Our film crews hire out camera drones, and the two types we own are worn out. We want a new camera drone with a stabilised camera, which we will build ourselves.

1. Volume is 200 a year. Build cost should stay under €5,000, without camera, packs and radio.
2. Payload is 2 kg, including the stabiliser. It hangs from two 12 mm rails at 155 mm centres, which our other camera heads also fit.
3. The camera is a mirrorless body, 120 x 67 x 27 mm plus its grip, 450 g with a 16-50 mm lens. It has a 1/4-20 tripod thread and mini HDMI. The pilot needs the live picture.
4. The camera must turn without end, look from straight down to 10° up, and stay level while the drone leans 35°. Pan and tilt must reach 100°/s.
5. With the camera level, the landing gear must not show in any direction. At the widest zoom the picture reaches 25° above its axis.
6. The loss of any one motor or propeller must not bring it down.
7. It must fit a 1.1 m square in the van with propellers on, and take off at no more than 9 kg.
8. Power comes from our two six-cell packs: 22.2 V, 5 Ah and 0.8 kg each, 145 x 50 mm in plan, with XT90 plugs. We need 8 minutes of hover on 80% of the charge.
9. It must survive a 3 g landing on one side. On the ground the camera needs 50 mm of air below it in every attitude.
10. Crews must be able to change a damaged motor and whatever carries it in the field, without soldering. The pilot must tell front from back at a glance.
11. It flies in dry weather, with dust and cut grass about.
12. Our own machine shop builds it. It cannot cut carbon-fibre sheet, and this volume does not repay expensive moulds or dies.

**Design reasoning**

**What the lost motor and the van decide**

At 9 kg the drone weighs 88 N. Four large rotors would fit the square, but losing one drops the aircraft. Six in a ring fit only with propellers of about 360 mm. When one stops, the opposite one must be throttled almost to nothing, which leaves no control margin about that axis.

I choose four arms with a motor above and a motor below each tip. If one stops, its partner carries that corner: 88 / 4 = 22 N, against 26 N at the motor's rated torque. The price is about 15% of thrust, because the lower propeller works in the upper one's wash. All eight still give 8 x 26 x 0.85 = 177 N, twice the heaviest take-off weight.

Hover time sets the propeller. Hover current is estimated at 48 A with 381 mm propellers, so 80% of 10 Ah lasts 10 minutes. Power for a given thrust rises as diameter falls, so 305 mm propellers would draw about 60 A and leave no reserve over 8 minutes. The motors stand 800 mm apart on the diagonal.

**Arms that come off with their electronics**

Each arm is a bought octagonal carbon tube, 25 x 37 mm with 1.5 mm walls, supplied cut and drilled. A motor pair at full throttle pulls 45 N, 275 mm from the tube's root: 12.4 N m over a section modulus of 1,370 mm³ is 9 MPa. The end fittings are milled from 7075, anodised red at the front and left silver at the back, to show the pilot the heading.

Both speed controllers sit inside the tube, bonded to a 2 mm aluminium fin that is fixed in the tip fitting. Five 8 mm vents underneath let air past them. The arm parts from the hub at two M3 screws and an XT90 pair, and its two signal leads unplug from the hub. A crew changes the whole arm and repairs it later.

**A hub that is also the wiring**

Eight motors at 19 A make 152 A. A loom for that would crowd the hub, so the lower plate is the distribution board: 2 mm FR4 with heavy copper planes. The top plate is 2 mm 7075 sheet, 35 mm above it, and the four arm roots, eight spacers and two bulkheads over the leg drives tie the two together. Carbon sheet would be lighter, but the shop cannot cut it. The packs lie on two slotted 1.5 mm 7075 trays. Two hook-and-loop straps, 20 mm wide and 350 mm long, hold each pack; they go side by side round the tray's narrow middle, but aren't in the model yet. Each pack has its own XT90.

**Legs that leave the picture**

Fixed legs would stand in every sideways shot, so each leg swings up 70°. About 5° more would bring the skid up to the lower propellers' tips.

Landing sets the load. At the heaviest take-off weight, 3 g on one skid is 3 x 88 = 264 N, 97 mm outside the pivot: 26 N m. The planned 7.3 kg would ask for only 21 N m, but at 8.0 kg the load is already 23 N m, so I size for 26 N m. A servo on the pivot would have to hold that through its gears. Instead a small gear motor turns an M4 lead screw, whose nut moves a slotted lever on the leg. The thread locks itself, and a collar on the screw passes the thrust to the housing, so no landing load reaches the gearbox. The lever sees 26 N m / 16.4 mm = 1,590 N. That puts about 295 MPa into the sides of its slots, so the leg socket is 7075, which yields near 500 MPa. The lead screw takes 1,590 N x cos 48° = 1,060 N: 120 MPa in its M4 thread, but 1,060 N / 3.9 mm² = 270 MPa where the collar's pin crosses it. The steel of the bought screw has still to be checked against that. Its collar hangs on a ledge 2.1 mm thick, which sees up to 530 N x 2.4 mm / 6.6 mm³ = 190 MPa in each half of the housing. 6061 yields near 240 MPa and would leave little, so the housing and the bulkhead above it are 7075 too. The nut's trunnions see about 420 MPa and the pivot pin up to 350 MPa: the nut is 42CrMo4, quenched and tempered, and the pin is hardened. The 25/23 mm carbon strut sees about 60 MPa.

Lifting needs little. Under 0.1 kg counted at the skid, 355 mm out, is 0.35 N m; the drive gives 0.47 N m rated and 1.7 N m at its peak. Two microswitches end the stroke. If the upper one fails, the lever lands on the housing at 71.3°, and the controller's overload cut-off stops the motor.

**One gimbal drive, used three times**

Geared motors have backlash, which shows as jitter in the picture. Each axis therefore has a direct-drive torque motor with a magnetic encoder. Three different drives would suit the three loads a little better, but the cost aim favours one: the same base, bearings, motor and encoder throughout, while the shaft, the drum and the driver's housing vary.

The motor gives 0.17 N m continuously and 0.5 N m at its peak. The peak takes 2.5 A and 2.5 x 6.3 = 15.8 V, inside the 22.2 V supply. Roll and tilt pass close to the centre of mass, and the camera's plate and shelf slide 3 mm each way for balance, so holding torque is estimated at only 0.01 N m. Pan turns through a slip ring.

The bearings see more than the motors do. About 0.95 kg hangs ahead of the roll drive; at 3 g that is 28 N, up to 165 mm from the rear bearing, with 10.5 mm between bearings: 440 N on the front one. That is why the shafts run in 8 x 19 x 6 bearings.

Pan sits on top, and a 22 mm tube carries roll down behind the camera. Dowels stop roll and tilt 3° beyond their ranges. Eight silicone dampers isolate the gimbal from the rails, and a binding post through one damper of each pair keeps the gimbal attached if the rubber tears.

**How the pieces are made**

At 200 a year nearly everything is cut from stock: 6061 and 7075 milled, turned or routed, stainless shafts, brass bushes. Driver boxes, clamps and covers are printed in nylon powder, because their thin fingers and clips print without a mould. Only the skid caps, rail caps and dampers are moulded, in simple compression moulds. Motors, controllers, bearings, carbon tube and rod are bought.

**Wires that have to turn**

One bus of eight thin wires, three for each pole and two for data, feeds the gimbal behind a 3 A fuse. It runs through the slip ring, down the post, and through the hollow roll and tilt shafts to the camera. It is tied under the camera's shelf with the camera 40° down, the middle of the tilt range, so that it twists no more than 85° either way; how long it lasts is to be tested. The plugs for bus, motor and encoder have 8, 6 and 4 ways, so they cannot be swapped. A plug pair under the hub lets the gimbal come off.

**Assembly and service**

Motors go on their seats and seats on the tip, then the tip slides into its tube. The lower plate takes roots, spacers, rail hangers and leg drives. Each arm is plugged in and screwed on, and the top plate closes the hub. The gimbal is built and balanced on the bench. The rails then slide through hangers and gimbal mounts and are locked by set screws. Propellers go on last, after the motors' order and direction have been tested.

**Check against the brief**

- Cost: not costed; the sum against €5,000 has to be made before release. The shared gimbal drive, identical arms and cutting from stock serve it.
- Payload 2 kg on 12 mm rails at 155 mm: the rails fit, and 2 kg at 3 g bends them to about 2 MPa (15 N x 18 mm / 136 mm³). Gimbal and camera are planned at 1.65 kg, but a first sum of the pieces points to about 1.8 kg, so they are still to be weighed.
- Camera fit: met. The 120 mm body stands between sides 141 mm apart, its 67 mm height has 77.5 mm between plate and beam, the front is open for the grip, and a 1/4-20 tripod screw holds it.
- Live picture: to be tested. An HDMI lead feeds a video transmitter in front of the camera's grip; the pilot's receiver is still to be chosen.
- Camera movement: met in range and speed. Pan is endless, tilt runs from 125° down to 45° up, roll ±40°; pan and tilt are rated at 130°/s, against 100°/s. Stops at straight down and 10° up would serve only a level drone: a 35° lean away from the view takes 90 + 35 = 125° down, and one towards it 10 + 35 = 45° up. Camera and cables have room there, as all that tilts stays within 60 mm of the tilt axis and the yoke's cross tube begins 95 mm behind it. How steadily the camera stays level in flight is to be tested.
- Landing gear out of the picture: missed at the widest zoom. The raised skid ends stand about 18° above level from the lens, against 25°. In a level hover, zooming in or dipping the camera 7° clears them. The legs must be longer and swing further, so that the skids fold up outside the propeller tips; length, swing, room to the tips and the lever's room in its housing, which now stops it at 71.3°, have to be worked out, within the van's 1.1 m.
- One motor lost: thrust suffices, 26 N against 22 N; control is to be tested in flight.
- Van: met; 947 mm across the propellers, 966 mm with the legs up, against 1,100 mm.
- Take-off mass: to be weighed. The plan is 7.3 kg, but a first sum of the pieces points to about 8.0 kg, with this gimbal on. Aluminium instead of carbon sheet is part of that.
- Hover: to be tested; 10 minutes at 7.3 kg, nearer 8.7 at 8.0 kg.
- 3 g landing: still to be tested. Leg socket and housing are sized for 9 kg: 3 x 88 N x 97 mm = 26 N m. The lead screw's steel has still to be checked for that load, at its pin hole. Longer legs will add to that, and all three must then be sized again.
- Air under the camera: met, about 68 mm against 50 mm, at full roll (173 - 92 sin 40° - 60 cos 40°).
- Heading: to be tested. The two colours mark front and back, but only on the arms' end fittings; if the pilot can't read them at working distance, the coloured areas must grow.
- Field change: to be tested. The arm comes off without soldering, but its signal plugs sit under the top plate, about 35 mm in from its edge, so a crew may have to lift that plate. If so, the plugs must move out to its edge.
- Dust: to be tested. Motors and gimbal drives are open for cooling, and nothing is sealed against rain.

One more trade-off: the motors' supply has no fuse, because a blown fuse in flight is worse than the fault. Pulling the pack plugs isolates it.

The model below doesn't have the longer legs and their wider swing yet. They hold up its release, for the picture.

design.py (build123d, millimetres) builds the pieces and their assembly, and ends with product, the parts list, where each made piece names the folder of its shop programs. Its other words: bodies: what moves as one, the first standing still; joins: how the copies of a body hold; joints: a tree, each at 0 in the pose drawn; flexible: thin and springy; loops: pins that close a linkage; couples: gears, screws, belts and cables; followers: pushed along until they touch; order: each copy with the way it comes from, and how far; show: about six seconds of the product at work; carries: the load of its use; yearly: how many are made in a year; spec: the ratings, loads, sizes and flows of such a product; drives: what moves each axis; tools: tool points with their payload; balances: it walks, flies, swims or balances; harnesses: wires and cables with their ends, holds and runs, cut to length. Part 1 of 4:

FILE: design.py
"""Coaxial X8 camera drone with retracting legs and a three-axis brushless gimbal."""
from functools import cache
from math import asin, atan, cos, degrees, pi, radians, sin, sqrt, tan

from build123d import *


X, Y, Z = Vector(1, 0, 0), Vector(0, 1, 0), Vector(0, 0, 1)
SIDES = (1, -1)
CORNERS = [(1, 1), (-1, 1), (-1, -1), (1, -1)]
PITCH = {2: 0.4, 2.5: 0.45, 3: 0.5, 4: 0.7}
CLEAR = {2: 2.2, 2.5: 2.7, 3: 3.2, 4: 4.3}
LEAD_IN = 0.3

# Hub
ARM_Z, HUB_GAP, PLATE_T = 402, 35, 2
FLOOR_Z, ROOF_Z = ARM_Z - HUB_GAP / 2, ARM_Z + HUB_GAP / 2
BELLY_Z, DECK_Z = FLOOR_Z - PLATE_T, ROOF_Z + PLATE_T
HUB_FLANK = [(123, 31, 3), (89, 52, 6), (86, 60, 3), (60, 86, 3)]
TOP_NOSE, BOARD_NOSE = [(48, 85, 10), (36, 91, 10)], [(46, 86, 3), (38, 82, 5)]
SPACERS = [(sx * x, sy * y) for x, y in ((25.5, 74), (111, 25)) for sx, sy in CORNERS]
SPACER_D, SPACER_WAIST = 6, 4.6
TRAY_X, TRAY_T, POST_H, TRAY_HOLES = 60.5, 1.5, 22, (62, 78)
TRAY_Z = DECK_Z + POST_H
TRAY_EDGE = [(32, 24, 4), (36, 32, 3), (36, 46, 3), (32, 52, 3), (37.5, 60, 2), (37.5, 66, 2), (24, 76, 12)]
TRAY_SLOTS, TRAY_SLOT_STEP, TRAY_SLOT, TRAY_SLOT_X, TRAY_SLOT_LEAN = 7, 17, (24, 5), 11.5, 45
TRAY_POSTS = [(s * TRAY_X + sx * TRAY_HOLES[0] / 2, sy * TRAY_HOLES[1] / 2) for s in SIDES for sx, sy in CORNERS]
HEADER_Y, HEADER_STEP = -72, 2.54  # 0.1 inch servo headers
DECK_SLOTS = [(0, HEADER_Y + 1, 28, 14), (-60, 8, 26, 22), (60, 50 - 8, 20, 12), (0, 52, 26, 14)]
MAST_Y, MAST_D, MAST_L, FOOT_HOLES, FOOT_H, HEAD_H = 77, 4, 79.5, 18, 12, 10
GPS_D, GPS_Z = 62, 504
LAMP_Y, LAMP_PLATE, LAMP_TAB, LAMP_TABS_APART = 76, 42, 8, 34
IMU_AT, PMU_AT, CONTROLLER_AT, RECEIVER_AT = (0, 16), (0, -35), (56, 0), (-58, -21)
GCU_AT, RETRACT_BOX_AT = (0, 20), (0, -22)  # between the plates
OUTLETS = [(-39, -62), (39, 62)]
PLUG_AT, BATTERY_PADS, BATTERY_PITCH = (110, 44, 259), (100.5, 35.5), 11  # the pitch of an XT90's contacts
LEAD_CLAMP, LEAD_GRIP, LEAD_SCREW_Z = (21, 12, 20), 6, 369  # grips both 6.2 mm wires and covers their pads
INLET_AT = (-96.5, -11.3)  # the second pack's XT90, between the plates
FEEDS = [(-46, 2), (44, 8), (40, -12)]  # fused outlets for the electronics
VOLTS, ROTOR_AMPS, BUS_AMPS = 22.2, 19, 3

# Arms: x runs out from the hub's centre
ARM_W, ARM_H, ARM_FACET, ARM_WALL = 25, 37, 6.5, 1.5
ROOT_X, FLANGE_X, SEAM_X, TUBE_X, TIP_X, SEAT_X, MOTOR_X = 77, 108, 113, 125, 356, 363, 400
ROOT_SCREWS = (83, 97)
COLLAR_PROUD = 0.5
SPIGOT_L, ROOT_SPIGOT_L, SPIGOT_PLAY = 12, 22, 0.1
ESC, ESC_X, FIN_X, FIN_W, FIN_T, FIN_GRIP = (56, 9, 23), 290, 225, 33, 2, 9
VENTS, VENT_X, VENT_STEP, VENT_D = 5, 195, 13, 8  # under the tube, where the wash draws air out past the speed controllers
WINDOW, WINDOW_R = (15, 21), 3.5  # cable way
PILOT, PILOT_R, PILOT_L = (19, 29), 5, 2
ARM_PLUG, PLUG_WINDOW, PLUG_RECESS = (120, -1.2, 0), (15, 24), 13.5  # an XT90 pair lies where the arm parts, with slack to draw it out
LUG_W, LUG_TOP, LUG_Z, LUG_L = 13, 26, 22.5, 6
CROSS_IN, CROSS_Z = 4.5, 8
SEAT_GAP, SEAT_T, SEAT_R, SEAT_NECK, SEAT_NOSE, SEAT_FOOT = 12, 5, 23, 19, 26, 6.5
SEAT_TOP = SEAT_GAP / 2 + SEAT_T
FOOT_SCREW_Y, FOOT_SCREW_Z, FOOT_BOSS_R = 4, 13.7, 3.2
TIE_W, TIE_T = 11, 3

# Rotors: 4014 outer-rotor motor, four M3 on a 25 circle, two M3 12 apart for the propeller
MOTOR_D, MOTOR_H, MOTOR_BASE_H, MOTOR_PCD, MOTOR_SHAFT = 44.7, 31, 6.5, 25, 4
RING_Z, RING_TOP, TOWER_TOP, MOTOR_LEAD_X = 8.4, 23.5, 23, -17
MOTOR_TEETH, MOTOR_POLES, FLUX_RING_T = 18, 24, 0.9
PROP_R, PROP_PITCH, PROP_HUB_D, PROP_HUB_T, PROP_HOLES, PROP_EDGE = 190.5, 127, 23, 3.4, 12, 0.5
# radius, leading edge, trailing edge, thickness, share of the full blade angle
BLADE = [(8.5, 7, -7, 2.8, 0), (18, 7.5, -7.5, 2.8, 0.04), (30, 10, -11, 2.9, 0.32), (45, 15.5, -18, 3, 0.82), (62, 19, -22, 3, 1), (85, 19, -21.5, 2.8, 1),
         (110, 17.5, -19, 2.4, 1), (135, 15.5, -16, 2.1, 1), (160, 13, -12.5, 1.8, 1), (175, 10, -10, 1.5, 1), (184, 6, -8.5, 1.3, 1), (PROP_R, -2, -7, 1.1, 1)]
CAP_D, CAP_T = 23, 2
PROP_ANGLES = [167, 0, 14, 1, 112, 120, 66, 58]

# Legs: the origin is the pivot, x outward
LEG_Y, PIVOT_X, PIVOT_Z, PIVOT_D, LEAN, LEG_SWING = 14, 116.5, 354, 5, 14.5, 70
STRUT_D, SKID_D, TUBE_WALL, SKID_L = 25, 16, 1, 400  # the tubes come ground 0.05 under size
LEG_OFFSET, SOCKET_D, SOCKET_TOP, SOCKET_L, SOCKET_FLOOR = 8.5, 28, -27, 27, 3
SKID_CAP_D, SKID_CAP_L, SKID_CAP_END, CAP_GRIP = 23, 26, 4, 0.3
LEG_L = (PIVOT_Z + LEG_OFFSET * sin(radians(LEAN)) - SKID_CAP_D / 2) / cos(radians(LEAN))
TEE_W, TEE_STEP, TEE_FLOOR, TEE_TOP = 19.5, 14, 16, 35
STRUT_L = round(LEG_L + SOCKET_TOP - SOCKET_FLOOR - TEE_FLOOR, 1) - 0.1
EAR_W, EAR_OUT, EAR_H, SLIT, SLIT_L = 10, 6.5, 8, 1, 14
CHEEK_T, CHEEK_BACK, ROOM_W, TONGUE_W, FORK_GAP, BUSH_D = 15, -26.5, 19, 18.2, 10.6, 7
CHEEK_TOP = BELLY_Z - PIVOT_Z
CHEEK = [(CHEEK_BACK, CHEEK_TOP), (7.5, CHEEK_TOP), (15.5, 2, 6), (13.5, -14, 6), (0.5, -24, 5.5), (0.5, -37.5, 2), (CHEEK_BACK, -37.5, 2)]
CHEEK_BOLTS, CHEEK_TAPS, CHEEK_TAP_Y = [(-1, -17), (-23.5, -26)], (-20, 1.5), 11
CHEEK_SLIT, CHEEK_SLIT_Z, GREASE_HOLE, GREASE_Z = (12, 2.8), -7, 4.5, 6
ROOM_BACK, ROOM_FLOOR, ROOM_TOP = -25, -13.8, 20.4  # just past the up switch the lever lands on this floor, which keeps the skid out of the propellers
SCREW_X, LEVER_ANGLE, LEVER_BOSS, LEVER_L, LEVER_END, LEVER_SLOT = -11, 48, 16, 24, 12, (7.3, 20.8)  # lead screw and slotted lever
TRUNNION_D, NUT_D, SLIDER, SLIDER_T, OVERRUN = 4, 9, 6, 4, 1  # each trunnion carries one slide block in the lever and one in the cheek
SLIDER_YS, SLIDER_PLAY = (FORK_GAP / 2 - 0.05, FORK_GAP / 2 + SLIDER_T), 0.15  # the two cheeks' guides line up within 0.07
NUT_Z = -SCREW_X * tan(radians(LEVER_ANGLE))
NUT_STROKE = NUT_Z - SCREW_X * tan(radians(LEG_SWING - LEVER_ANGLE))
STROKE_Z = NUT_Z - NUT_STROKE / 2
N20, N20_Z, N20_TAIL = (12, 10, 24), -9, 3.2  # N20 gear motor, and the room for the boss, tabs and leads on its end cap
THRUST_D, THRUST_H, THRUST_Z = 9, 4, 22.6  # the lead screw hangs from this collar, so no landing load reaches the gearbox
THRUST_PLAY = 0.2  # the collar's end play in each cheek
COLLAR_PIN, COLLAR_PIN_Z = (1.5, 8), 2.4
LEAD_SCREW_L = THRUST_Z + THRUST_H - N20_Z
LIMIT_BOARD, SWITCH, SWITCH_PINS, SWITCH_PIN_HOLE = (40, 9.6, 1.6), (8.6, 3, 4.8), 2.54, 0.9
PLUNGER_D, PLUNGER_X, PLUNGER_FREE, PLUNGER_PRESS, SWITCH_GAP = 1.6, 2, 0.9, 0.55, 0.2  # the nut's round side is the switches' cam
CAM_R = (NUT_D + PLUNGER_D) / 2
SWITCH_AT = NUT_STROKE / 2 + sqrt(CAM_R**2 - (CAM_R + SWITCH_GAP + PLUNGER_PRESS - PLUNGER_FREE) ** 2) - PLUNGER_X
LIMIT_X = SCREW_X - NUT_D / 2 - SWITCH_GAP - SWITCH[2] - LIMIT_BOARD[2]
BULKHEAD_T, BULKHEAD_FOOT, BULKHEAD_TAPS = 6, 4, (-20, -10)

# Payload rails, 12 mm at 155 centres, and the gimbal's carrier
RAIL_X, RAIL_Z, RAIL_D, RAIL_L = 77.5, 354, 12, 250
RAIL_WALL = 2  # bears the set screws
HANGER_Y, HANGER_T, HANGER_FEET, EYE_D = 41, 6, 17, 17
MOUNT_Y, MOUNT_OUT, MOUNT_T, PAD_T = 59, 5, 8, 2
PAD = [(16.5, 10, 3), (6, 20, 3)]
DAMPER_Y, DAMPER_D, DAMPER_H, DAMPER_NECK, DAMPER_BORE = 11.5, 15, 10, 7, 4
CARRIER_Z, CARRIER_T, CARRIER_W, CARRIER_L = 316, 6, 130, 104
MOUNT_Z = CARRIER_Z + PAD_T + DAMPER_H
DAMPER_LIP, DAMPER_LIP_D = 1.5, 12
KEEPER_HEAD, KEEPER_L = 10, 18  # a binding post through one damper of each pair, with heads too wide to pull out
PAN_Z, PAN_BASE, PAN_BASE_HOLES, PAN_BASE_WALL = 334, (70, 74), (61, 65), 2
NECK_D, NECK_H, NECK_PCD, CAN_D, CAN_H, SLIP_D, SLIP_H, SLIP_LEAD_Y = 24, 11, 17, 39, 18, 33, 14, 8.2
SLIP_FLOAT = 0.5  # the slip ring centres on the pan shaft, and its stator has this room all round in the can
CAN_Z = CARRIER_Z - NECK_H - CAN_H

# Gimbal drive, used three times: the mounting face is z = 0, the output points to -z, the driver sits at +y
DRUM_D, DRUM_H, DRUM_BORE, DRUM_LID, DRIVE_PCD = 48, 26, 44.4, 1.6, 36
DRUM_MOUTH, DRUM_CAP_D, DRUM_CAP_T = 35, 40, 0.8
RIM_T, BASE_T, TOWER_D, TOWER_H, DRUM_SCREW_Z, DRUM_SCREWS = 1.5, 5.5, 22, 18, 3.6, (30, 150, 270)
STATOR_Z, STATOR_STACK, ROTOR_Z = 7, 10, 19  # both sit on shoulders
DRUM_WINDOW_H, DRUM_WINDOW_Z, DRUM_PILLAR, DRUM_WINDOW_BACK = 12, 12.5, 9, 5
DRUM_CABLE_ZS, PHASE_DROP_Y = (4.5, DRUM_H - 4.3), 19
SHAFT_D, SHAFT_BORE, SHAFT_HEAD, SHAFT_FLANGE, SHAFT_TOP, FLAT, FLAT_L = 8, 5, 10, 14, 20.3, 0.5, 8
SHAFT_PLAY, FLAT_RIM = 0.03, 0.9  # the rim beyond the flat keeps the set screw from sliding off
BEARING_698, BEARING_685, BEARING_LIP = (8, 19, 6, 11.5), (5, 11, 5, 6.9), 1.5  # a 3 g landing puts 450 N on a roll bearing, half its static rating
LIP_R, SPACER_BORE, BEARING_SEAT, IDLE_SEAT = 8.5, 16.5, BEARING_698[1] - 0.01, BEARING_685[1] + 0.02  # an N7 seat; the idle bearing floats
WAVE_T, CLIP_T, CLIP_GROOVE = 0.6, 0.8, (7.6, 0.9)  # a wave washer on a DIN 471 circlip preloads the bearings
CLIP_Z = BEARING_LIP - WAVE_T - CLIP_T
ENCODER_D, ENCODER_H, CABLE_WAY, BUSH_HOLE = 28, 10, 6, 4.5
BOX_W, BOX_L, BOX_TOP, BOX_WALL, BOX_EAR_X = 33, DRUM_H - 0.6, 39, 1.2, 18
DRIVER, DRIVER_Y, DRIVER_NOTCH = (30, BOX_L - 3, 1), 27.5, (7, 3.5)
DRIVER_LEDGE, DRIVER_PLAY = 1.2, 0.2
PAN_DRIVER_LEDGE = 0.5  # the pan base is metal, so it bears only on the board's bare margin
PAN_DRIVER_Y, PAN_DRIVER_DROP = 23.7, ENCODER_H + 0.5  # the pan's driver lies face down in the pan base, over a hatch in the carrier
HATCH_W, HATCH_T, HATCH_SCREW_X, PAN_BUS_Y = 37, 1.2, 23, 12

# Gimbal links
AXIS_Z, TILT_Y, YOKE_Y, POST_Y, ROLL_FACE_Y = 173, -46, 62, 88, 104
ROLL_POSE, TILT_POSE = -2, 70
ROLL_RANGE, TILT_DOWN, TILT_UP = 40, 125, 45  # a 35 degree lean on top of straight down and 10 up
CRADLE_STOP_ANGLE = 127.5  # here the cradle's side has metal for its pin
STOP_PIN, STOP_PROUD, STOP_BEYOND, TILT_STOP_R = (3, 10), 4.5, 3, 18  # dowels stop roll and tilt 3 degrees beyond their ranges
BOSS_D, BOSS_TOP, BOSS_H, BOSS_SHAFT = 24, CAN_Z - 0.5, 12.5, 8
POST_D, POST_SOCKET_D, POST_TOP, POST_GRIP, PAN_ARM_W = 22, 27, 268, 17, 12
HEAD_SCREW_Z = POST_TOP - 7
FOOT_FLOOR, FOOT_TOP, POST_SCREW_Z, POST_CABLE_Z = 21, 36, 25, 32
YOKE_D, YOKE_WALL, YOKE_EYE_D, YOKE_LEFT, YOKE_RIGHT, YOKE_CLAMP, YOKE_TEE_W = 18, 1.5, 22.5, -90, 64, 15, 28
YOKE_TEE_X = 0.5  # the roll axis passes through the centre of mass of yoke, cradle and camera
TEE_BLOCK, TEE_HUB_D, TEE_HUB_Y, LOCK_SCREW_Y = (21.2, 25, 14), 13, 31, 21
ROLL_STOP_R = (TEE_BLOCK[2] + STOP_PIN[0]) / 2 / cos(radians(ROLL_RANGE + STOP_BEYOND))
YOKE_REACH = YOKE_Y - TILT_Y
YOKE_PINS = (YOKE_LEFT + 10, YOKE_TEE_X - 9, YOKE_TEE_X + 9, YOKE_RIGHT - 10)
TILT_FACE_X, TILT_RING_T, RING_D, IDLE_X, IDLE_L, IDLE_D, YOKE_ARM_H = 74, 10, 44, -108, 14, 25, 13
TILT_FLANGE_T, TILT_HEEL_Y, STOP_POST_D = 3, 17, 6
CRADLE_LEFT, CRADLE_RIGHT, SIDE_T, SIDE_HUB, CRADLE_W = -92, 59, 5, 4, 28
SHELF_Z, SHELF_T, BEAM_Z, BEAM_H, LID_T = -34, 3, 46, 9, 1.2
BEAM_SCREW_Y, SHELF_SCREW_Y = 10.5, (2, 14)
SIDE_XS = (CRADLE_LEFT + SIDE_T / 2, CRADLE_RIGHT - SIDE_T / 2)
CAMERA, CAMERA_X, LENS_X, LENS_UP, TRIPOD_Y = (120, 27, 67), -17, 2, 31, 11
CAMERA_PLATE, PLATE_SCREWS, TRIPOD_HOLE, TRIM = (42, 41, 2.5), 32, 6.6, 3  # to balance the camera, its plate slides 3 each way across the shelf, and the shelf fore and aft
CAMERA_Z = SHELF_Z + CAMERA_PLATE[2]
VIDEO_BOX, VIDEO_AT, VIDEO_SCREWS, VIDEO_FACE_SCREWS = (32, 18, 36), (-50, -39, -21), 20, (26.5, 30.5)
VIDEO_NECK, VIDEO_NECK_AT = (9, 7, 10), (2, 4.5)  # the box's bus socket reaches down into the bracket
HDMI, HDMI_IN, HDMI_PROUD, HDMI_UP = (10.42, 2.42), 4, 1.5, 27  # mini HDMI, type C
HDMI_PLUG, HDMI_D, CAMERA_PORT = (11, 13, 4.4), 2.4, (14, 20)
BRACKET_XS, BRACKET_YS, BRACKET_H, BRACKET_WALL, BRACKET_NOSE = (-82, -24), (-19, 20), 8, 1.5, 14
BRACKET_SCREWS, SENSOR_COVER_T = [(-79, 0), (-79, 17), (-27, 17)], 1.2
BRACKET_TOP = SHELF_Z - SHELF_T
BRACKET_Z = BRACKET_TOP - BRACKET_H
HDMI_CLIP, HDMI_CLIP_AT = (11, 6, 4), (-60, -16, BRACKET_Z - SENSOR_COVER_T - 1.8)
TRIGGER_X, TRIGGER_SCREWS = -50, 10
EMITTER_AT, CLAMP_PAD, PAD_SQUEEZE = (-39, -9, 17), (8, 3), 0.4  # the emitter faces the camera's remote sensor
SENSOR, SENSOR_AT, SENSOR_HOLES, SENSOR_LIFT = (44, 26, 1), (-53, -3), (38, 18), 3  # in the bracket under the shelf
DRIVER_SOCKET_X, SENSOR_SOCKETS = 10.6, [(18.5, -4), (5, 9.5), (3, -9.5)]  # bus, video box, shutter
BEAM_FLOOR, BEAM_OUTLET_X = 1.2, -80
SHELF_BUSH_AT, SHELF_TIE_X = (49.5, 2), 32  # the bus passes the shelf in a bush and is tied under it


# ---- features that many pieces share ----

def outline(points):
    """A face through (u, v) corners; a third number rounds that corner."""
    corners, ends = [Vector(p[:2]) for p in points], []
    with BuildSketch() as sketch:
        with BuildLine():
            for k, (corner, point) in enumerate(zip(corners, points)):
                back, on = (corners[k - 1] - corner).normalized(), (corners[(k + 1) % len(corners)] - corner).normalized()
                cut = point[2] / tan(radians(back.get_angle(on)) / 2) if len(point) > 2 else 0
                ends.append((corner + back * cut, corner + on * cut))
                if cut:
                    TangentArc(*ends[-1], tangent=-back)
            for (_, start), (end, _) in zip(ends, ends[1:] + ends[:1]):
                Line(start, end)
        make_face()
    return sketch.sketch


def halved(points):
    """The right half of an outline, and its mirror image."""
    return points + [(-u, *rest) for u, *rest in points[::-1]]


def quartered(points):
    """A quarter of an outline, mirrored both ways."""
    return halved([(u, -v, *r) for u, v, *r in points[::-1]] + points)


def octagon(grow):
    w, h, facet = ARM_W / 2 + grow, ARM_H / 2 + grow, ARM_FACET + grow * (2 - sqrt(2))
    return quartered([(w, h - facet), (w - facet, h)])


def polar(radius, angle, z=0):
    return Vector(radius * cos(radians(angle)), radius * sin(radians(angle)), z)


def rod(at, along, d, length, mode=Mode.ADD):
    with Locations(Plane(at, z_dir=along)):
        Cylinder(d / 2, length, align=(Align.CENTER, Align.CENTER, Align.MIN), mode=mode)


def block(xs, ys, zs, mode=Mode.ADD):
    with Locations((min(xs), min(ys), min(zs))):
        Box(*(abs(b - a) for a, b in (xs, ys, zs)), align=Align.MIN, mode=mode)


def hole(at, along, d, depth):
    rod(at, along, d, depth, Mode.SUBTRACT)


def seat(at, along, d, depth):
    """A fitting bore with its lead-in."""
    hole(at, along, d, depth)
    with Locations(Plane(at, z_dir=along)):
        Cone(d / 2 + LEAD_IN, d / 2 - LEAD_IN, 2 * LEAD_IN, align=(Align.CENTER, Align.CENTER, Align.MIN), mode=Mode.SUBTRACT)


def tapped(at, along, m, depth):
    """A blind thread, drilled two pitches deeper."""
    hole(at, along, m, depth)
    hole(at, along, m - PITCH[m], depth + 2 * PITCH[m])


def spun(profile, mode=Mode.ADD):
    """Revolves (radius, z) corners about z."""
    revolve(Plane.XZ * outline(profile), Axis.Z, mode=mode)


def pinch_ear(x, mouth, inward):
    """Ear, slit and M2.5 pinch screw at the mouth of a strut socket."""
    y, z = -SOCKET_D / 2 - EAR_OUT / 2, mouth + inward * EAR_H / 2
    block((x - EAR_W / 2, x + EAR_W / 2), (-STRUT_D / 2 - 0.3, -SOCKET_D / 2 - EAR_OUT), (mouth, mouth + inward * EAR_H))
    hole((x, y, z), X, CLEAR[2.5], EAR_W / 2)
    hole((x, y, z), -X, 2.5, EAR_W / 2)
    block((x - SLIT / 2, x + SLIT / 2), (0, -SOCKET_D), (mouth, mouth + inward * SLIT_L), Mode.SUBTRACT)


@cache
def make_tube(d, bore, length):
    with BuildPart() as tube:
        with BuildSketch():
            Circle(d / 2)
            Circle(bore / 2, mode=Mode.SUBTRACT)
        extrude(amount=length)
    return tube.part


# ---- standard parts ----

@cache
def make_screw(name):
    kind, size = name.split()
    d, length = map(float, size.lstrip("M").split("x"))
    head, high, key = {"ISO4762": {2: (3.8, 2, 1.5), 2.5: (4.5, 2.5, 2), 3: (5.5, 3, 2.5)}, "ISO7380": {2.5: (4.7, 1.4, 1.5), 3: (5.7, 1.65, 2), 4: (7.6, 2.2, 2.5)},
                       "ISO7045": {2: (4, 1.6, 1.3)}, "ISO4026": {3: (0, 0, 1.5)}, "TAPPING": {2.2: (4.2, 1.8, 1.5)}, "TRIPOD": {6.35: (12, 3, 4)}}[kind][d]
    with BuildPart() as screw:
        shank = [(0, -length), (0.38 * d, -length), (d / 2, 0.12 * d - length), (d / 2, 0)]
        crown = [(head / 2, 0.9 * high), (0.46 * head, high)] if kind == "ISO4762" else [(head / 2, 0.15 * high), (0.4 * head, 0.8 * high, 0.4 * head), (0.22 * head, high)]
        spun(shank + ([(head / 2, 0), *crown] if head else []) + [(0, high)])
        with BuildSketch(Plane.XY.offset(high)):
            RegularPolygon(key / 2, 6, major_radius=False)
        extrude(amount=-0.55 * (high or d), mode=Mode.SUBTRACT)
    return screw.part


@cache
def make_dowel(d, length):
    with BuildPart() as dowel:
        rod((0, 0, 0), Z, d, length)
        chamfer(dowel.edges().filter_by(GeomType.CIRCLE), LEAD_IN)
    return dowel.part


def make_inner_ring(size):
    return make_tube(size[3], size[0], size[2])


def make_outer_ring(size):
    return make_tube(size[1], size[3] + 0.1, size[2])


def make_circlip():
    """DIN 471, for an 8 mm shaft."""
    inner, lug, lug_w, gap = CLIP_GROOVE[0] / 2, 3.2, 2.4, 1.8
    with BuildPart() as clip:
        with BuildSketch():
            with Locations((0, 0.3)):
                Circle(inner + 1.2)
            with Locations((0, -0.6 * inner)):
                Rectangle(gap + 2 * lug_w, inner + lug, align=(Align.CENTER, Align.MAX))
            Circle(inner + lug, mode=Mode.INTERSECT)
            Circle(inner, mode=Mode.SUBTRACT)
            Rectangle(gap, 2 * (inner + lug), align=(Align.CENTER, Align.MAX), mode=Mode.SUBTRACT)
            with Locations((0, -inner - lug / 2)), GridLocations(gap + lug_w, 0, 2, 1):
                Circle(0.6, mode=Mode.SUBTRACT)
        extrude(amount=CLIP_T)
    return clip.part


def make_spacer(length):
    end, waist = SPACER_D / 2, SPACER_WAIST / 2
    with BuildPart() as spacer:
        spun([(1.5, 0), (end, 0), (end, 4), (waist, 5.5), (waist, length - 5.5), (end, length - 4), (end, length), (1.5, length)])
    return spacer.part


# ---- hub ----

ARM_ANGLES = (45, 135, 225, 315)  # two silver, then two red
ROOT_HOLES = [tuple(polar(r, a))[:2] for a in ARM_ANGLES for r in ROOT_SCREWS]
HANGER_HOLES = [(sx * RAIL_X + s * HANGER_FEET / 2, sy * HANGER_Y) for sx, sy in CORNERS for s in SIDES]
RETRACT_HOLES = [(s * (PIVOT_X + x), LEG_Y + t * CHEEK_TAP_Y) for s in SIDES for x in CHEEK_TAPS for t in SIDES]
BULKHEAD_HOLES = [(s * (PIVOT_X + x), LEG_Y) for s in SIDES for x in BULKHEAD_TAPS]
MAST_HOLES = [(sx * FOOT_HOLES / 2, MAST_Y + sy * FOOT_HOLES / 2) for sx, sy in CORNERS]
LAMP_SLOTS, LAMP_SLOT = [(s * LAMP_TABS_APART / 2, LAMP_Y) for s in SIDES], (LAMP_TAB + 1.9, TRAY_T + 0.2)
CABLE_SLOTS = [(0, 52, 16, 10), (84, LEG_Y, 8, 16), (-84, LEG_Y, 8, 16)]
BOARD_SLOTS = CABLE_SLOTS + [(sx * 51, sy * 76, 10, 7) for sx, sy in CORNERS] + [(s * 17, -45, 14, 16) for s in SIDES]
ARM_PADS = [Rot(0, 0, a) * Pos(52, 0) * Rot(0, 0, 90) for a in ARM_ANGLES]
ESC_HEADERS = [Rot(0, 0, a) * Pos(60, s * 22) for a in ARM_ANGLES for s in SIDES]
SOLDER_HOLES = [([Pos(BATTERY_PADS)], BATTERY_PITCH, 4.6), (ARM_PADS, 9.5, 3.6), ([Pos(p) * Rot(0, 0, 90) for p in OUTLETS], 7.2, 4.5)]  # the last: XT60 pins


def make_power_board():
    """The lower hub plate is the power distribution board."""
    with BuildPart() as board:
        with BuildSketch():
            add(outline(quartered(HUB_FLANK + BOARD_NOSE)))
            with Locations(*SPACERS, *ROOT_HOLES, *RETRACT_HOLES):
                Circle(CLEAR[3] / 2, mode=Mode.SUBTRACT)
            with Locations(*HANGER_HOLES):
                Circle(CLEAR[2.5] / 2, mode=Mode.SUBTRACT)
            with Locations(*LAMP_SLOTS):
                SlotOverall(*LAMP_SLOT, mode=Mode.SUBTRACT)
            for places, pitch, d in SOLDER_HOLES:
                with Locations(*places), GridLocations(pitch, 0, 2, 1):
                    Circle(d / 2, mode=Mode.SUBTRACT)
            for x, y, w, h in BOARD_SLOTS:
                with Locations((x, y)):
                    RectangleRounded(w, h, 3, mode=Mode.SUBTRACT)
        extrude(amount=PLATE_T)
    return board.part


def make_top_plate():
    with BuildPart() as plate:
        with BuildSketch():
            add(outline(quartered(HUB_FLANK + TOP_NOSE)))
            with Locations(*SPACERS, *ROOT_HOLES, *TRAY_POSTS, *BULKHEAD_HOLES):
                Circle(CLEAR[3] / 2, mode=Mode.SUBTRACT)
            with Locations(*MAST_HOLES):
                Circle(CLEAR[2.5] / 2, mode=Mode.SUBTRACT)
            with Locations(*LAMP_SLOTS):
                SlotOverall(*LAMP_SLOT, mode=Mode.SUBTRACT)
            for x, y, w, h in DECK_SLOTS:
                with Locations((x, y)):
                    RectangleRounded(w, h, 5, mode=Mode.SUBTRACT)
        extrude(amount=PLATE_T)
    return plate.part


def make_battery_tray():
    with BuildPart() as tray:
        with BuildSketch():
            add(outline(quartered(TRAY_EDGE)))
            with GridLocations(*TRAY_HOLES, 2, 2):
                Circle(CLEAR[3] / 2, mode=Mode.SUBTRACT)
            for s in SIDES:
                with Locations((s * TRAY_SLOT_X, 0)), GridLocations(0, TRAY_SLOT_STEP, 1, TRAY_SLOTS):
                    SlotOverall(*TRAY_SLOT, rotation=-s * TRAY_SLOT_LEAN, mode=Mode.SUBTRACT)
        extrude(amount=TRAY_T)
    return tray.part


def make_lamp_plate():
    with BuildPart() as plate:
        with BuildSketch():
            Rectangle(LAMP_PLATE, HUB_GAP - 0.1)
            with GridLocations(LAMP_TABS_APART, 0, 2, 1):
                Rectangle(LAMP_TAB, HUB_GAP + 2 * PLATE_T)
            with GridLocations(LAMP_TABS_APART - LAMP_TAB - 3.2, HUB_GAP - 0.1, 2, 2):
                Circle(1.6, mode=Mode.SUBTRACT)  # corner reliefs
            RectangleRounded(12, 10, 3, mode=Mode.SUBTRACT)
        extrude(amount=TRAY_T)
    return plate.part


def make_mast_foot():
    with BuildPart() as foot:
        with BuildSketch() as cross:
            for angle in (45, -45):
                SlotCenterToCenter(FOOT_HOLES * sqrt(2), 6.5, rotation=angle)
            fillet(cross.vertices().sort_by_distance((0, 0, 0))[:4], 3.5)
        extrude(amount=3)
        rod((0, 0, 0), Z, 7.5, FOOT_H)
        seat((0, 0, FOOT_H), -Z, MAST_D + 0.1, FOOT_H - 2)
        for x, y in MAST_HOLES:
            hole((x, y - MAST_Y, 0), Z, 2.5, 3)
    return foot.part


def make_mast():
    with BuildPart() as mast:
        rod((0, 0, 0), Z, MAST_D, MAST_L)
    return mast.part


def make_mast_head():
    with BuildPart() as head:
        spun([(0, 0), (3.2, 0), (3.5, 0.3), (3.5, HEAD_H - 1.5, 0.5), (11, HEAD_H - 1.5), (11, HEAD_H), (0, HEAD_H)])
        hole((0, 0, 0), Z, MAST_D + 0.1, HEAD_H)
    return head.part


def make_gps_base():
    with BuildPart() as base:
        spun([(0, 0), (GPS_D / 2 - 5, 0, 8), (GPS_D / 2, 3.5), (GPS_D / 2, 5.5), (0, 5.5)])
        rod((5, 4 - GPS_D / 2, 3), -Y, 4.8, 6)
    return base.part


def make_gps_dome():
    with BuildPart() as dome:
        spun([(0, 5.5), (GPS_D / 2, 5.5), (GPS_D / 2 - 1, 8.5, 3), (GPS_D / 2 - 12, 14, 30), (0, 15)])
    return dome.part


def make_module(w, length, h, radius, sockets=(), pins=0):
    """A cased electronic unit; each socket is the middle of its mouth, its width and its height. pins: columns of bare pins in the first."""
    with BuildPart() as module:
        with BuildSketch():
            RectangleRounded(w, length, radius)
        extrude(amount=h)
        chamfer(module.edges().group_by(Axis.Z)[-1], min(radius / 2, 1.2))
        with BuildSketch(Plane.XY.offset(1.5)):  # seam of base and cover
            Rectangle(w + 1, length + 1)
            RectangleRounded(w - 0.6, length - 0.6, radius - 0.3, mode=Mode.SUBTRACT)
        extrude(amount=0.3, mode=Mode.SUBTRACT)
        for x, y, z, wide, high in sockets:
            with Locations((x, y, z)):
                Box(wide, 6, high, rotation=(0, 0, 90 * (abs(x) == w / 2)), mode=Mode.SUBTRACT)
        if pins:
            with Locations(Plane.XZ * Pos(sockets[0][0], sockets[0][2], length / 2 - 2)), GridLocations(HEADER_STEP, HEADER_STEP, pins, 3):
                Box(0.64, 0.64, 3)
    return module.part


def make_lamp():
    with BuildPart() as lamp:
        with BuildSketch():
            RectangleRounded(30, 30, 3)
        extrude(amount=8)
        chamfer(lamp.edges().group_by(Axis.Z)[-1], 1)
        extrude(outline([(14, -9), (29, -9), (29, 0), (32, 0), (32, 7), (14, 7)]).moved(Pos(0, 0, 1.5)), 4)  # USB port with its cover
        hole((0, 0, 8), -Z, 9, 2)
    return lamp.part


def make_lamp_lens():
    with BuildPart() as lens:
        spun([(0, 6), (4.5, 6), (4.5, 8.3), (3, 8.3), (2, 9.6, 1.5), (0, 9.6)])
    return lens.part


def make_xt_plug(w, t, length):
    """Body of an XT60 or XT90 connector, hanging from z = 0; minus is the bevelled end, at +x."""
    with BuildPart() as plug:
        extrude(outline([(-w / 2, -t / 2, 0.8), (w / 2 - 2.5, -t / 2), (w / 2, 2.5 - t / 2), (w / 2, t / 2 - 2.5), (w / 2 - 2.5, t / 2), (-w / 2, t / 2, 0.8)]), -length)
        for s in SIDES:
            hole((s * w / 4, 0, -length), Z, 0.45 * t, length / 2)
            block((-w / 4, w / 4), (s * t / 2, s * (t / 2 - 0.5)), (-3, -8), Mode.SUBTRACT)
    return plug.part


def make_lead_clamp():
    """Hangs under the battery lead's pads, with its back on the retract's cheek; its screw draws the slit shut on the wires."""
    w, deep, high = LEAD_CLAMP
    back = LEG_Y + CHEEK_T - BATTERY_PADS[1]
    with BuildPart() as clamp:
        extrude(outline(halved([(w / 2, back, 1), (w / 2, back + deep, 4.5)])), -high)
        for s in SIDES:
            seat((s * BATTERY_PITCH / 2, 0, -high), Z, LEAD_GRIP, high)
            hole((s * BATTERY_PITCH / 2, 0, 0), -Z, 8, 4)
        block((-w, w), (-SLIT / 2, SLIT / 2), (-high, -5), Mode.SUBTRACT)
        hole((0, back, LEAD_SCREW_Z - BELLY_Z), Y, CLEAR[2.5], deep)
    return clamp.part


# ---- arms ----

def lugs(x, length):
    extrude(Plane.YZ.offset(x) * outline(quartered([(LUG_W / 2, LUG_TOP, 2)])), length)


def cable_window(x0, x1, size=WINDOW):
    extrude(Plane.YZ.offset(x0) * outline(quartered([(size[0] / 2, size[1] / 2, WINDOW_R)])), x1 - x0, mode=Mode.SUBTRACT)


def cross_holes(x, d):
    for s in SIDES:
        hole((x, -ARM_W, s * CROSS_Z), Y, d, 2 * ARM_W)


def make_arm_root():
    with BuildPart() as root:
        block((ROOT_X, FLANGE_X), (-ARM_W / 2, ARM_W / 2), (-HUB_GAP / 2, HUB_GAP / 2))
        chamfer(root.edges().filter_by(Axis.X), 5)
        extrude(Plane.YZ.offset(FLANGE_X) * outline(octagon(COLLAR_PROUD)), SEAM_X - FLANGE_X)
        lugs(FLANGE_X, SEAM_X - FLANGE_X)
        cable_window(ROOT_X, SEAM_X, PLUG_WINDOW)
        with BuildSketch(Plane.YZ.offset(SEAM_X)):
            RectangleRounded(*PILOT, PILOT_R)
        extrude(amount=-PLUG_RECESS, mode=Mode.SUBTRACT)
        for s in SIDES:
            hole((FLANGE_X, 0, s * LUG_Z), X, 3, SEAM_X - FLANGE_X)
        for x in ROOT_SCREWS:
            hole((x, 0, -HUB_GAP / 2), Z, 3, HUB_GAP)
    return root.part


def make_root_collar():
    with BuildPart() as collar:
        extrude(Plane.YZ.offset(SEAM_X) * outline(octagon(COLLAR_PROUD)), TUBE_X - SEAM_X)
        extrude(Plane.YZ.offset(TUBE_X) * outline(octagon(-ARM_WALL - SPIGOT_PLAY)), ROOT_SPIGOT_L)
        lugs(SEAM_X, LUG_L)
        with BuildSketch(Plane.YZ.offset(SEAM_X)):
            RectangleRounded(PILOT[0] - 0.1, PILOT[1] - 0.1, PILOT_R)
        extrude(amount=-PILOT_L)
        cable_window(SEAM_X - PILOT_L, TUBE_X + ROOT_SPIGOT_L, PLUG_WINDOW)
        for s in SIDES:
            hole((SEAM_X, 0, s * LUG_Z), X, CLEAR[3], LUG_L)
        cross_holes(TUBE_X + CROSS_IN, 2.5)
    return collar.part


def make_arm_tube():
    with BuildPart() as tube:
        with BuildSketch(Plane.YZ.offset(TUBE_X)):
            add(outline(octagon(0)))
            add(outline(octagon(-ARM_WALL)), mode=Mode.SUBTRACT)
        extrude(amount=TIP_X - TUBE_X)
        cross_holes(TUBE_X + CROSS_IN, CLEAR[2.5])
        cross_holes(TIP_X - CROSS_IN, CLEAR[2.5])
        for k in range(VENTS):
            hole((VENT_X + k * VENT_STEP, 0, 0), -Z, VENT_D, ARM_H)
    return tube.part


def make_tip_collar():
    with BuildPart() as collar:
        extrude(Plane.YZ.offset(TIP_X) * outline(octagon(COLLAR_PROUD)), SEAT_X - TIP_X)
        extrude(Plane.YZ.offset(TIP_X) * outline(octagon(-ARM_WALL - SPIGOT_PLAY)), -SPIGOT_L)
        cable_window(TIP_X - SPIGOT_L, SEAT_X)
        cross_holes(TIP_X - CROSS_IN, 2.5)
        with BuildSketch(Plane.YZ.offset(TIP_X - SPIGOT_L)):
            Rectangle(FIN_T + 0.2, ARM_H)  # slit for the fin
        extrude(amount=FIN_GRIP, mode=Mode.SUBTRACT)
        for sy, sz in CORNERS:
            hole((TIP_X - SPIGOT_L, sy * FOOT_SCREW_Y, sz * FOOT_SCREW_Z), X, CLEAR[3], SEAT_X - TIP_X + SPIGOT_L)
    return collar.part


MOTOR_HOLES = [polar(MOTOR_PCD / 2, a) for a in ARM_ANGLES]


def make_motor_seat():
    """The origin is on the motor's axis, at the height of the arm's."""
    heel, under, boss = SEAT_X - MOTOR_X, SEAT_GAP / 2, FOOT_SCREW_Y + FOOT_BOSS_R
    with BuildPart() as part:
        with BuildSketch(Plane.XY.offset(under)) as plan:
            Circle(SEAT_R)
            add(outline([(heel, -SEAT_NECK / 2), (0, -SEAT_NECK / 2), (SEAT_NOSE, -TIE_W / 2), (SEAT_NOSE, TIE_W / 2), (0, SEAT_NECK / 2), (heel, SEAT_NECK / 2)]))
            fillet([v for v in plan.vertices() if heel + 1 < v.X < SEAT_NOSE - 1], 3.5)
            for s in SIDES:
                add(outline(halved([(10, s * (SEAT_R + 1)), (5, s * (SEAT_R - 4), 3.5)])), mode=Mode.SUBTRACT)
                with Locations((0, s * 12.5)):
                    SlotOverall(8, 4, mode=Mode.SUBTRACT)
            with Locations((14, 0)):
                SlotOverall(10, 5, rotation=90, mode=Mode.SUBTRACT)
            with Locations((MOTOR_LEAD_X - 4.5, 0)):
                RectangleRounded(17, 12, 3.5, mode=Mode.SUBTRACT)  # the phase leads dive through here
            Circle(5, mode=Mode.SUBTRACT)
        extrude(amount=SEAT_T)
        extrude(Plane.YZ.offset(heel) * outline(halved([(boss, under), (boss, FOOT_SCREW_Z + FOOT_BOSS_R, FOOT_BOSS_R)])), SEAT_FOOT)
        for p in MOTOR_HOLES:
            hole(p + Z * under, Z, CLEAR[3], SEAT_T)
        for s in SIDES:
            hole((heel, s * FOOT_SCREW_Y, FOOT_SCREW_Z), X, 3, SEAT_FOOT)
        tapped((SEAT_NOSE, 0, under + SEAT_T / 2), -X, 2.5, 6)
    return part.part


def make_seat_tie():
    with BuildPart() as tie:
        with BuildSketch() as face:
            Rectangle(2 * SEAT_TOP + 2, TIE_W)
            chamfer(face.vertices(), 2.5)
            with GridLocations(SEAT_GAP + SEAT_T, 0, 2, 1):
                Circle(CLEAR[2.5] / 2, mode=Mode.SUBTRACT)
        extrude(amount=TIE_T)
    return tie.part


def make_controller_fin():
    """Carries both speed controllers, and hands their heat to the air that passes through the tube and to the tip's fittings."""
    half, notch, tip = FIN_W / 2, WINDOW[1] / 2, TIP_X - SPIGOT_L + FIN_GRIP
    side = [(TIP_X - SPIGOT_L - 3, notch, 4), (tip, notch), (tip, half), (FIN_X, half, 6)]
    with BuildPart() as fin:
        extrude(outline(side + [(x, -y, *r) for x, y, *r in side[::-1]]), FIN_T, dir=Z)
    return fin.part


def make_speed_controller():
    with BuildPart() as esc:
        Box(*ESC)
        fillet(esc.edges().filter_by(Axis.X), 1.5)
    return esc.part


# ---- rotors ----

def make_motor_base():
    with BuildPart() as base:
        spun([(5.5, 0), (19, 0), (20.5, 1.5), (20.5, 3), (21.3, 3.5), (21.3, MOTOR_BASE_H), (19, MOTOR_BASE_H), (19, 4.5), (8, 4.5), (8, TOWER_TOP), (5.5, TOWER_TOP),
              (5.5, TOWER_TOP - 4), (4.5, TOWER_TOP - 4), (4.5, 5.5), (5.5, 5.5)])
        with Locations((0, 0, 2.5)), PolarLocations(19, 4):
            Box(10, 11, 5, mode=Mode.SUBTRACT)
        for p in MOTOR_HOLES:
            hole(p, Z, 3, 4.5)
    return base.part


def make_wound_stator(d, bore, z, stack, coil, lead, teeth=12):
    """Wound teeth; the leads leave the stub that ends at lead."""
    with BuildPart() as stator:
        with BuildSketch(Plane.XY.offset(z)):
            Circle(d / 2)
        extrude(amount=stack)
        spun([(bore / 2 + 1.5, z - coil), (d / 2 - 1.25, z - coil), (d / 2 - 1.25, z + stack + coil), (bore / 2 + 1.5, z + stack + coil)])
        with PolarLocations(d / 2, teeth, 180 / teeth):
            Box(0.7 * (d - bore), 1.4, 4 * (z + stack), mode=Mode.SUBTRACT)
        hole((0, 0, 0), Z, bore, 2 * (z + stack))
        rod(lead, Z, 3, z - lead[2] + 1)
    return stator.part


def make_motor_bell():
    r = MOTOR_D / 2
    with BuildPart() as bell:
        spun([(0, 0.3), (3.5, 0.3), (3.5, 1.4), (MOTOR_SHAFT / 2 - 0.02, 1.4), (MOTOR_SHAFT / 2 - 0.02, TOWER_TOP + 0.1), (3, TOWER_TOP + 0.1),
              (7, RING_TOP + 1.5), (r - 2, RING_TOP + 1.2), (r - 2, RING_TOP), (r, RING_TOP), (r, RING_TOP + 2), (10.5, MOTOR_H - 2),
              (10.5, MOTOR_H), (MOTOR_SHAFT / 2, MOTOR_H), (MOTOR_SHAFT / 2, MOTOR_H + 4.5), (0, MOTOR_H + 4.5)])
        with BuildSketch(Plane.XY.offset(RING_TOP)):
            with PolarLocations(0, 5):
                add(outline([(12, -4, 1.5), (18.2, -8, 1.5), (19.8, 0, 12), (18.2, 8, 1.5), (12, 4, 1.5)]))
        extrude(amount=7, mode=Mode.SUBTRACT)
        with Locations((0, 0, MOTOR_H)), PolarLocations(10.5, 8, 22.5):
            Box(3, 2.5, 3.6, mode=Mode.SUBTRACT)  # notches round the propeller's seat
        for s in SIDES:
            hole((s * PROP_HOLES / 2, 0, MOTOR_H), -Z, 3, 5.5)
    return bell.part


def make_motor_magnets():
    """The magnets stand on the bell's bright lower ring."""
    with BuildPart() as magnets:
        spun([(20.3, RING_Z - 1.4), (MOTOR_D / 2, RING_Z - 1.4), (MOTOR_D / 2, RING_Z), (MOTOR_D / 2 - FLUX_RING_T, RING_Z), (MOTOR_D / 2 - FLUX_RING_T, RING_TOP), (20.3, RING_TOP)])
        with Locations((0, 0, RING_Z + 10)), PolarLocations(21, MOTOR_POLES):
            Box(3, 1.6, 20, mode=Mode.SUBTRACT)
    return magnets.part


def blade_plane(row, hand):
    """The plane of one blade section: x along the chord toward the leading edge, y toward the suction side."""
    angle = atan(PROP_PITCH / (2 * pi * row[0])) * row[4]
    return Plane((row[0], 0, 0), x_dir=(0, hand * cos(angle), sin(angle)), z_dir=(hand, 0, 0))


def blade_section(row):
    _, nose, tail, thick, camber = row
    crest, edge = nose - 0.3 * (nose - tail), PROP_EDGE / 2
    with BuildSketch() as section:
        with BuildLine():
            for s, share in ((1, 0.5 + 0.2 * camber), (-1, 0.5 - 0.2 * camber)):
                rise = s * 1.25 * share * thick
                Bezier((nose, 0), (nose, rise), (crest, rise), (tail, s * edge))
            Line((tail, -edge), (tail, edge))
        make_face()
    return section.sketch


def make_propeller(hand):
    """15 x 5 inch; hand 1 turns anticlockwise seen from above."""
    with BuildPart() as prop:
        blade = loft([blade_plane(row, hand) * blade_section(row) for row in BLADE])
        add(blade, rotation=(0, 0, 180))
        spun([(0, -PROP_HUB_T / 2), (PROP_HUB_D / 2 - 0.2, -PROP_HUB_T / 2), (PROP_HUB_D / 2, 0), (PROP_HUB_D / 2 - 0.2, PROP_HUB_T / 2), (0, PROP_HUB_T / 2)])
        Hole(MOTOR_SHAFT / 2 + 0.05)
        with GridLocations(PROP_HOLES, 0, 2, 1):
            Hole(CLEAR[3] / 2)
    return prop.part


def make_upper_propeller():
    return make_propeller(1)


def make_lower_propeller():
    return make_propeller(-1)


def make_propeller_cap():
    with BuildPart() as cap:
        with BuildSketch():
            Circle(CAP_D / 2)
            Circle(MOTOR_SHAFT / 2 + 0.15, mode=Mode.SUBTRACT)
            with GridLocations(PROP_HOLES, 0, 2, 1):
                Circle(CLEAR[3] / 2, mode=Mode.SUBTRACT)
        extrude(amount=CAP_T)
    return cap.part

# ---- legs ----

def make_cheek(side):
    """Half of a retract's housing; the halves meet at y = 0."""
    inward, out, cap = Plane.XZ, -side, N20_Z - N20[2]
    with BuildPart() as cheek:
        extrude(inward * outline(CHEEK), out * CHEEK_T)
        room = [(ROOM_BACK, ROOM_FLOOR, 3.2), (2.5, ROOM_FLOOR, 3), (4, -26), (25, -26), (25, ROOM_TOP), (ROOM_BACK, ROOM_TOP, 3.2)]
        extrude(inward * outline(room), out * ROOM_W / 2, mode=Mode.SUBTRACT)
        with BuildSketch(inward):
            with Locations((SCREW_X, N20_Z - N20[2] / 2)):
                Rectangle(N20[0] + 0.2, N20[2] + 0.8)
            with Locations((SCREW_X, cap + 1.25)), GridLocations(N20[0], 0, 2, 1):
                Circle(1.65)
        extrude(amount=out * (N20[1] / 2 + 0.1), mode=Mode.SUBTRACT)
        lead_way = [(-21, N20_Z), (-21, cap - N20_TAIL, 3), (SCREW_X + 5.5, cap - N20_TAIL, 1.6), (SCREW_X + 5.5, N20_Z)]
        extrude(inward * outline(lead_way), out * 2.8, mode=Mode.SUBTRACT)
        block((SCREW_X - 2.3, SCREW_X + 2.3), (0, side * 2.3), (N20_Z - 1, THRUST_Z), Mode.SUBTRACT)
        with BuildSketch(inward):
            with Locations((SCREW_X, THRUST_Z + THRUST_H / 2)):
                SlotCenterToCenter(THRUST_D, THRUST_H + THRUST_PLAY)
        extrude(amount=out * (THRUST_D / 2 + 0.1), mode=Mode.SUBTRACT)
        with BuildSketch(inward):
            with Locations((LIMIT_X + LIMIT_BOARD[2] / 2, STROKE_Z)):
                SlotCenterToCenter(LIMIT_BOARD[0] - 0.4, LIMIT_BOARD[2] + 0.1, rotation=90)
        extrude(amount=out * (LIMIT_BOARD[1] / 2 + 0.1), mode=Mode.SUBTRACT)
        block((CHEEK_BACK, ROOM_BACK), (0, side * 2.8), (STROKE_Z - 3, STROKE_Z + 6), Mode.SUBTRACT)  # the lead leaves here
        with BuildSketch(inward):
            with Locations((SCREW_X, STROKE_Z)):
                RectangleRounded(SLIDER + SLIDER_PLAY, NUT_STROKE + SLIDER + 2 * OVERRUN + 1, 1.6)  # guides the nut
        extrude(amount=out * (SLIDER_YS[1] + SLIDER_T + SLIDER_PLAY), mode=Mode.SUBTRACT)
        with BuildSketch(inward):
            with Locations((SCREW_X, CHEEK_SLIT_Z)):
                SlotOverall(*CHEEK_SLIT, rotation=90)
            with Locations((SCREW_X, GREASE_Z)):
                Circle(GREASE_HOLE / 2)
        extrude(amount=out * CHEEK_T, mode=Mode.SUBTRACT)
        seat((0, side * CHEEK_T, 0), Y * -side, BUSH_D, CHEEK_T)
        for x, z in CHEEK_BOLTS:
            if side < 0:
                hole((x, 0, z), -Y, CLEAR[2.5], CHEEK_T)
                hole((x, -CHEEK_T, z), Y, 5, 2)
            else:
                tapped((x, 0, z), Y, 2.5, 8)
        if side > 0:
            hole((BATTERY_PADS[0] - PIVOT_X, 0, LEAD_SCREW_Z - PIVOT_Z), Y, 2.5, CHEEK_T)
        for x in CHEEK_TAPS:
            tapped((x, side * CHEEK_TAP_Y, CHEEK_TOP), -Z, 3, 7)
        hole((SPACERS[4][0] - PIVOT_X, side * CHEEK_TAP_Y, CHEEK_TOP), -Z, 6.2, 2)  # clears a spacer's screw
    return cheek.part


def make_plain_cheek():
    return make_cheek(-1)


def make_tapped_cheek():
    return make_cheek(1)


def make_leg_socket():
    """26 N m on the leg put 1590 N into the lever's two closed slots, and about 295 MPa into their sides."""
    mouth, lever = SOCKET_TOP - SOCKET_L, 180 - LEVER_ANGLE - LEAN
    with BuildPart() as socket:
        with BuildSketch(Plane.XZ):
            Circle(LEVER_BOSS / 2)
            add(outline([(-5.6, -5.6), (3, -14, 6), (3, SOCKET_TOP, 4.2), (-1.5, SOCKET_TOP), (-1.5, SOCKET_TOP - 1), (18, SOCKET_TOP - 1), (18, -16, 8), (6.8, 4)]))
            with Locations(Rot(0, 0, lever)):
                add(outline([(1, 0.1 - LEVER_BOSS / 2), (LEVER_L, -LEVER_END / 2, 5), (LEVER_L, LEVER_END / 2, 5), (1, LEVER_BOSS / 2 - 0.1)]))
                with Locations((sum(LEVER_SLOT) / 2, 0)):
                    RectangleRounded(LEVER_SLOT[1] - LEVER_SLOT[0], SLIDER + 0.05, 1.6, mode=Mode.SUBTRACT)
        extrude(amount=TONGUE_W / 2, both=True)
        block((-25, 25), (-FORK_GAP / 2, FORK_GAP / 2), (-3.5, 25), Mode.SUBTRACT)
        rod((LEG_OFFSET, 0, mouth), Z, SOCKET_D, SOCKET_L)
        pinch_ear(LEG_OFFSET, mouth, 1)
        seat((LEG_OFFSET, 0, mouth), Z, STRUT_D, SOCKET_L - SOCKET_FLOOR)
        hole((0, -TONGUE_W, 0), Y, PIVOT_D - 0.02, 2 * TONGUE_W)
    return socket.part


def make_pivot_bush():
    length = CHEEK_T - TONGUE_W / 2 - 0.05
    with BuildPart() as bush:
        spun([(0, 1), (4.5, 1), (4.5, 0), (BUSH_D / 2 + 0.015, 0), (BUSH_D / 2 + 0.015, 0.5 - length), (BUSH_D / 2 - 0.2, -length), (0, -length)])
        Hole(PIVOT_D / 2 + 0.025)
    return bush.part


def make_retract_nut():
    """Its flats let it in through the lever's slot."""
    half, end, pin = FORK_GAP / 2 - 0.1, SLIDER_YS[1] + SLIDER_T - 0.1, TRUNNION_D / 2 - 0.015
    with BuildPart() as nut:
        spun([(0, -end), (pin - LEAD_IN, -end), (pin, LEAD_IN - end), (pin, -half), (NUT_D / 2, -half), (NUT_D / 2, half), (pin, half), (pin, end - LEAD_IN), (pin - LEAD_IN, end), (0, end)])
        for s in SIDES:
            block((-NUT_D, NUT_D), (s * (SLIDER / 2 - 0.1), s * NUT_D), (-end, end), Mode.SUBTRACT)
        hole((0, -NUT_D, 0), Y, 4, 2 * NUT_D)
    return nut.part


def make_slide_block():
    with BuildPart() as slider:
        with BuildSketch():
            RectangleRounded(SLIDER, SLIDER, 0.8)
            Circle(TRUNNION_D / 2, mode=Mode.SUBTRACT)
        extrude(amount=SLIDER_T)
    return slider.part


def make_thrust_collar():
    with BuildPart() as collar:
        rod((0, 0, 0), Z, THRUST_D, THRUST_H)
        hole((0, 0, 0), Z, 4, THRUST_H)
        hole((-THRUST_D, 0, COLLAR_PIN_Z), X, COLLAR_PIN[0], 2 * THRUST_D)
    return collar.part


SWITCHES = [Rot(0, 0, a) * Pos(SWITCH_AT, 0) for a in (0, 180)]  # leg down, leg up


def make_limit_board():
    with BuildPart() as board:
        with BuildSketch():
            RectangleRounded(*LIMIT_BOARD[:2], 0.5)
            with Locations(*SWITCHES), GridLocations(SWITCH_PINS, 0, 3, 1):
                Circle(SWITCH_PIN_HOLE / 2, mode=Mode.SUBTRACT)
        extrude(amount=LIMIT_BOARD[2])
    return board.part


def make_limit_switch():
    with BuildPart() as case:
        Box(*SWITCH, align=(Align.CENTER, Align.CENTER, Align.MIN))
        hole((PLUNGER_X, 0, SWITCH[2]), -Z, PLUNGER_D + 0.1, 2 + PLUNGER_FREE)
        for k in (-1, 0, 1):
            rod((k * SWITCH_PINS, 0, 0), -Z, SWITCH_PIN_HOLE - 0.2, 3)
    return case.part


def make_switch_plunger():
    """The origin is at its tip."""
    with BuildPart() as plunger:
        rod((0, 0, -PLUNGER_D / 2), -Z, PLUNGER_D, 2 + PLUNGER_FREE - PLUNGER_D / 2)
        with Locations((0, 0, -PLUNGER_D / 2)):
            Sphere(PLUNGER_D / 2, arc_size1=0, align=(Align.CENTER, Align.CENTER, Align.MIN))
    return plunger.part


def make_retract_bulkhead():
    """Stands between the hub's plates over a retract, and hands the leg's moment to both."""
    inner, outer, wide = CHEEK_TAPS[0] - 3.5, CHEEK_TAPS[1] + 3.5, CHEEK_TAP_Y + 3.5
    with BuildPart() as bulkhead:
        with BuildSketch():
            with Locations(((inner + outer) / 2, 0)):
                half = (outer - inner) / 2
                add(outline(quartered([(half, wide, 2), (half - 7, wide, 2), (half - 7, BULKHEAD_T / 2, 4.2)])))
        extrude(amount=BULKHEAD_FOOT)
        for edge, high in ((outer, 3 * BULKHEAD_FOOT), (BULKHEAD_TAPS[1] + 3.5, HUB_GAP)):
            block((inner, edge), (-BULKHEAD_T / 2, BULKHEAD_T / 2), (0, high))
        for x in CHEEK_TAPS:
            for s in SIDES:
                hole((x, s * CHEEK_TAP_Y, 0), Z, CLEAR[3], BULKHEAD_FOOT)
        for x in BULKHEAD_TAPS:
            tapped((x, 0, HUB_GAP), -Z, 3, 7)
    return bulkhead.part


def make_retract_motor():
    with BuildPart() as motor:
        with BuildSketch():
            Rectangle(N20[0], N20[1])
        extrude(amount=-9)
        with BuildSketch():
            Circle(N20[0] / 2 - 0.05)
            Rectangle(N20[0], N20[1], mode=Mode.INTERSECT)
        extrude(amount=-N20[2])
        rod((0, 0, -N20[2]), -Z, 5, 1.2)  # rear bearing
        with Locations((0, 0, -N20[2] - 1)), GridLocations(9, 0, 2, 1):
            Box(0.4, 1.6, 2)  # solder tabs
        hole((0, 0, 0), -Z, 4.1, 6)
    return motor.part


def make_lead_screw():
    with BuildPart() as screw:
        rod((0, 0, -5.9), Z, 4, 5.9 + LEAD_SCREW_L)
        hole((-THRUST_D, 0, THRUST_Z + COLLAR_PIN_Z - N20_Z), X, COLLAR_PIN[0], 2 * THRUST_D)
    return screw.part


def make_strut():
    return make_tube(STRUT_D, STRUT_D - 2 * TUBE_WALL, STRUT_L)


def make_skid():
    with BuildPart() as skid:
        Cylinder(SKID_D / 2, SKID_L)
        Hole(SKID_D / 2 - TUBE_WALL)
    return skid.part


def make_tee():
    with BuildPart() as tee:
        with BuildSketch(Plane.XZ):
            Circle(TEE_W / 2)
            Rectangle(TEE_W, TEE_STEP, align=(Align.CENTER, Align.MIN))
        extrude(amount=SOCKET_D, both=True)
        Cylinder(SOCKET_D / 2, 4 * TEE_TOP, mode=Mode.INTERSECT)
        rod((0, 0, TEE_STEP), Z, SOCKET_D, TEE_TOP - TEE_STEP)
        pinch_ear(0, TEE_TOP, -1)
        seat((0, 0, TEE_TOP), -Z, STRUT_D, TEE_TOP - TEE_FLOOR)
        hole((0, -SOCKET_D, 0), Y, SKID_D + 0.1, 2 * SOCKET_D)
    return tee.part


def make_skid_cap():
    r, inner = SKID_CAP_D / 2, SKID_D / 2 - CAP_GRIP
    with BuildPart() as cap:
        spun([(0, 0), (inner, 0), (inner, SKID_CAP_END - SKID_CAP_L), (r - 1.3, SKID_CAP_END - SKID_CAP_L, 0.8), (r - 1, -10), (r, -8, 2), (r, SKID_CAP_END, 3), (0, SKID_CAP_END)])
    return cap.part


# ---- rails and carrier ----

def make_rail():
    return make_tube(RAIL_D, RAIL_D - 2 * RAIL_WALL, RAIL_L)


def make_rail_cap():
    r = RAIL_D / 2
    with BuildPart() as cap:
        spun([(0, 0), (r - CAP_GRIP, 0), (r - CAP_GRIP, -12), (r + 1, -12), (r + 1, 3, 3), (0, 3)])
    return cap.part
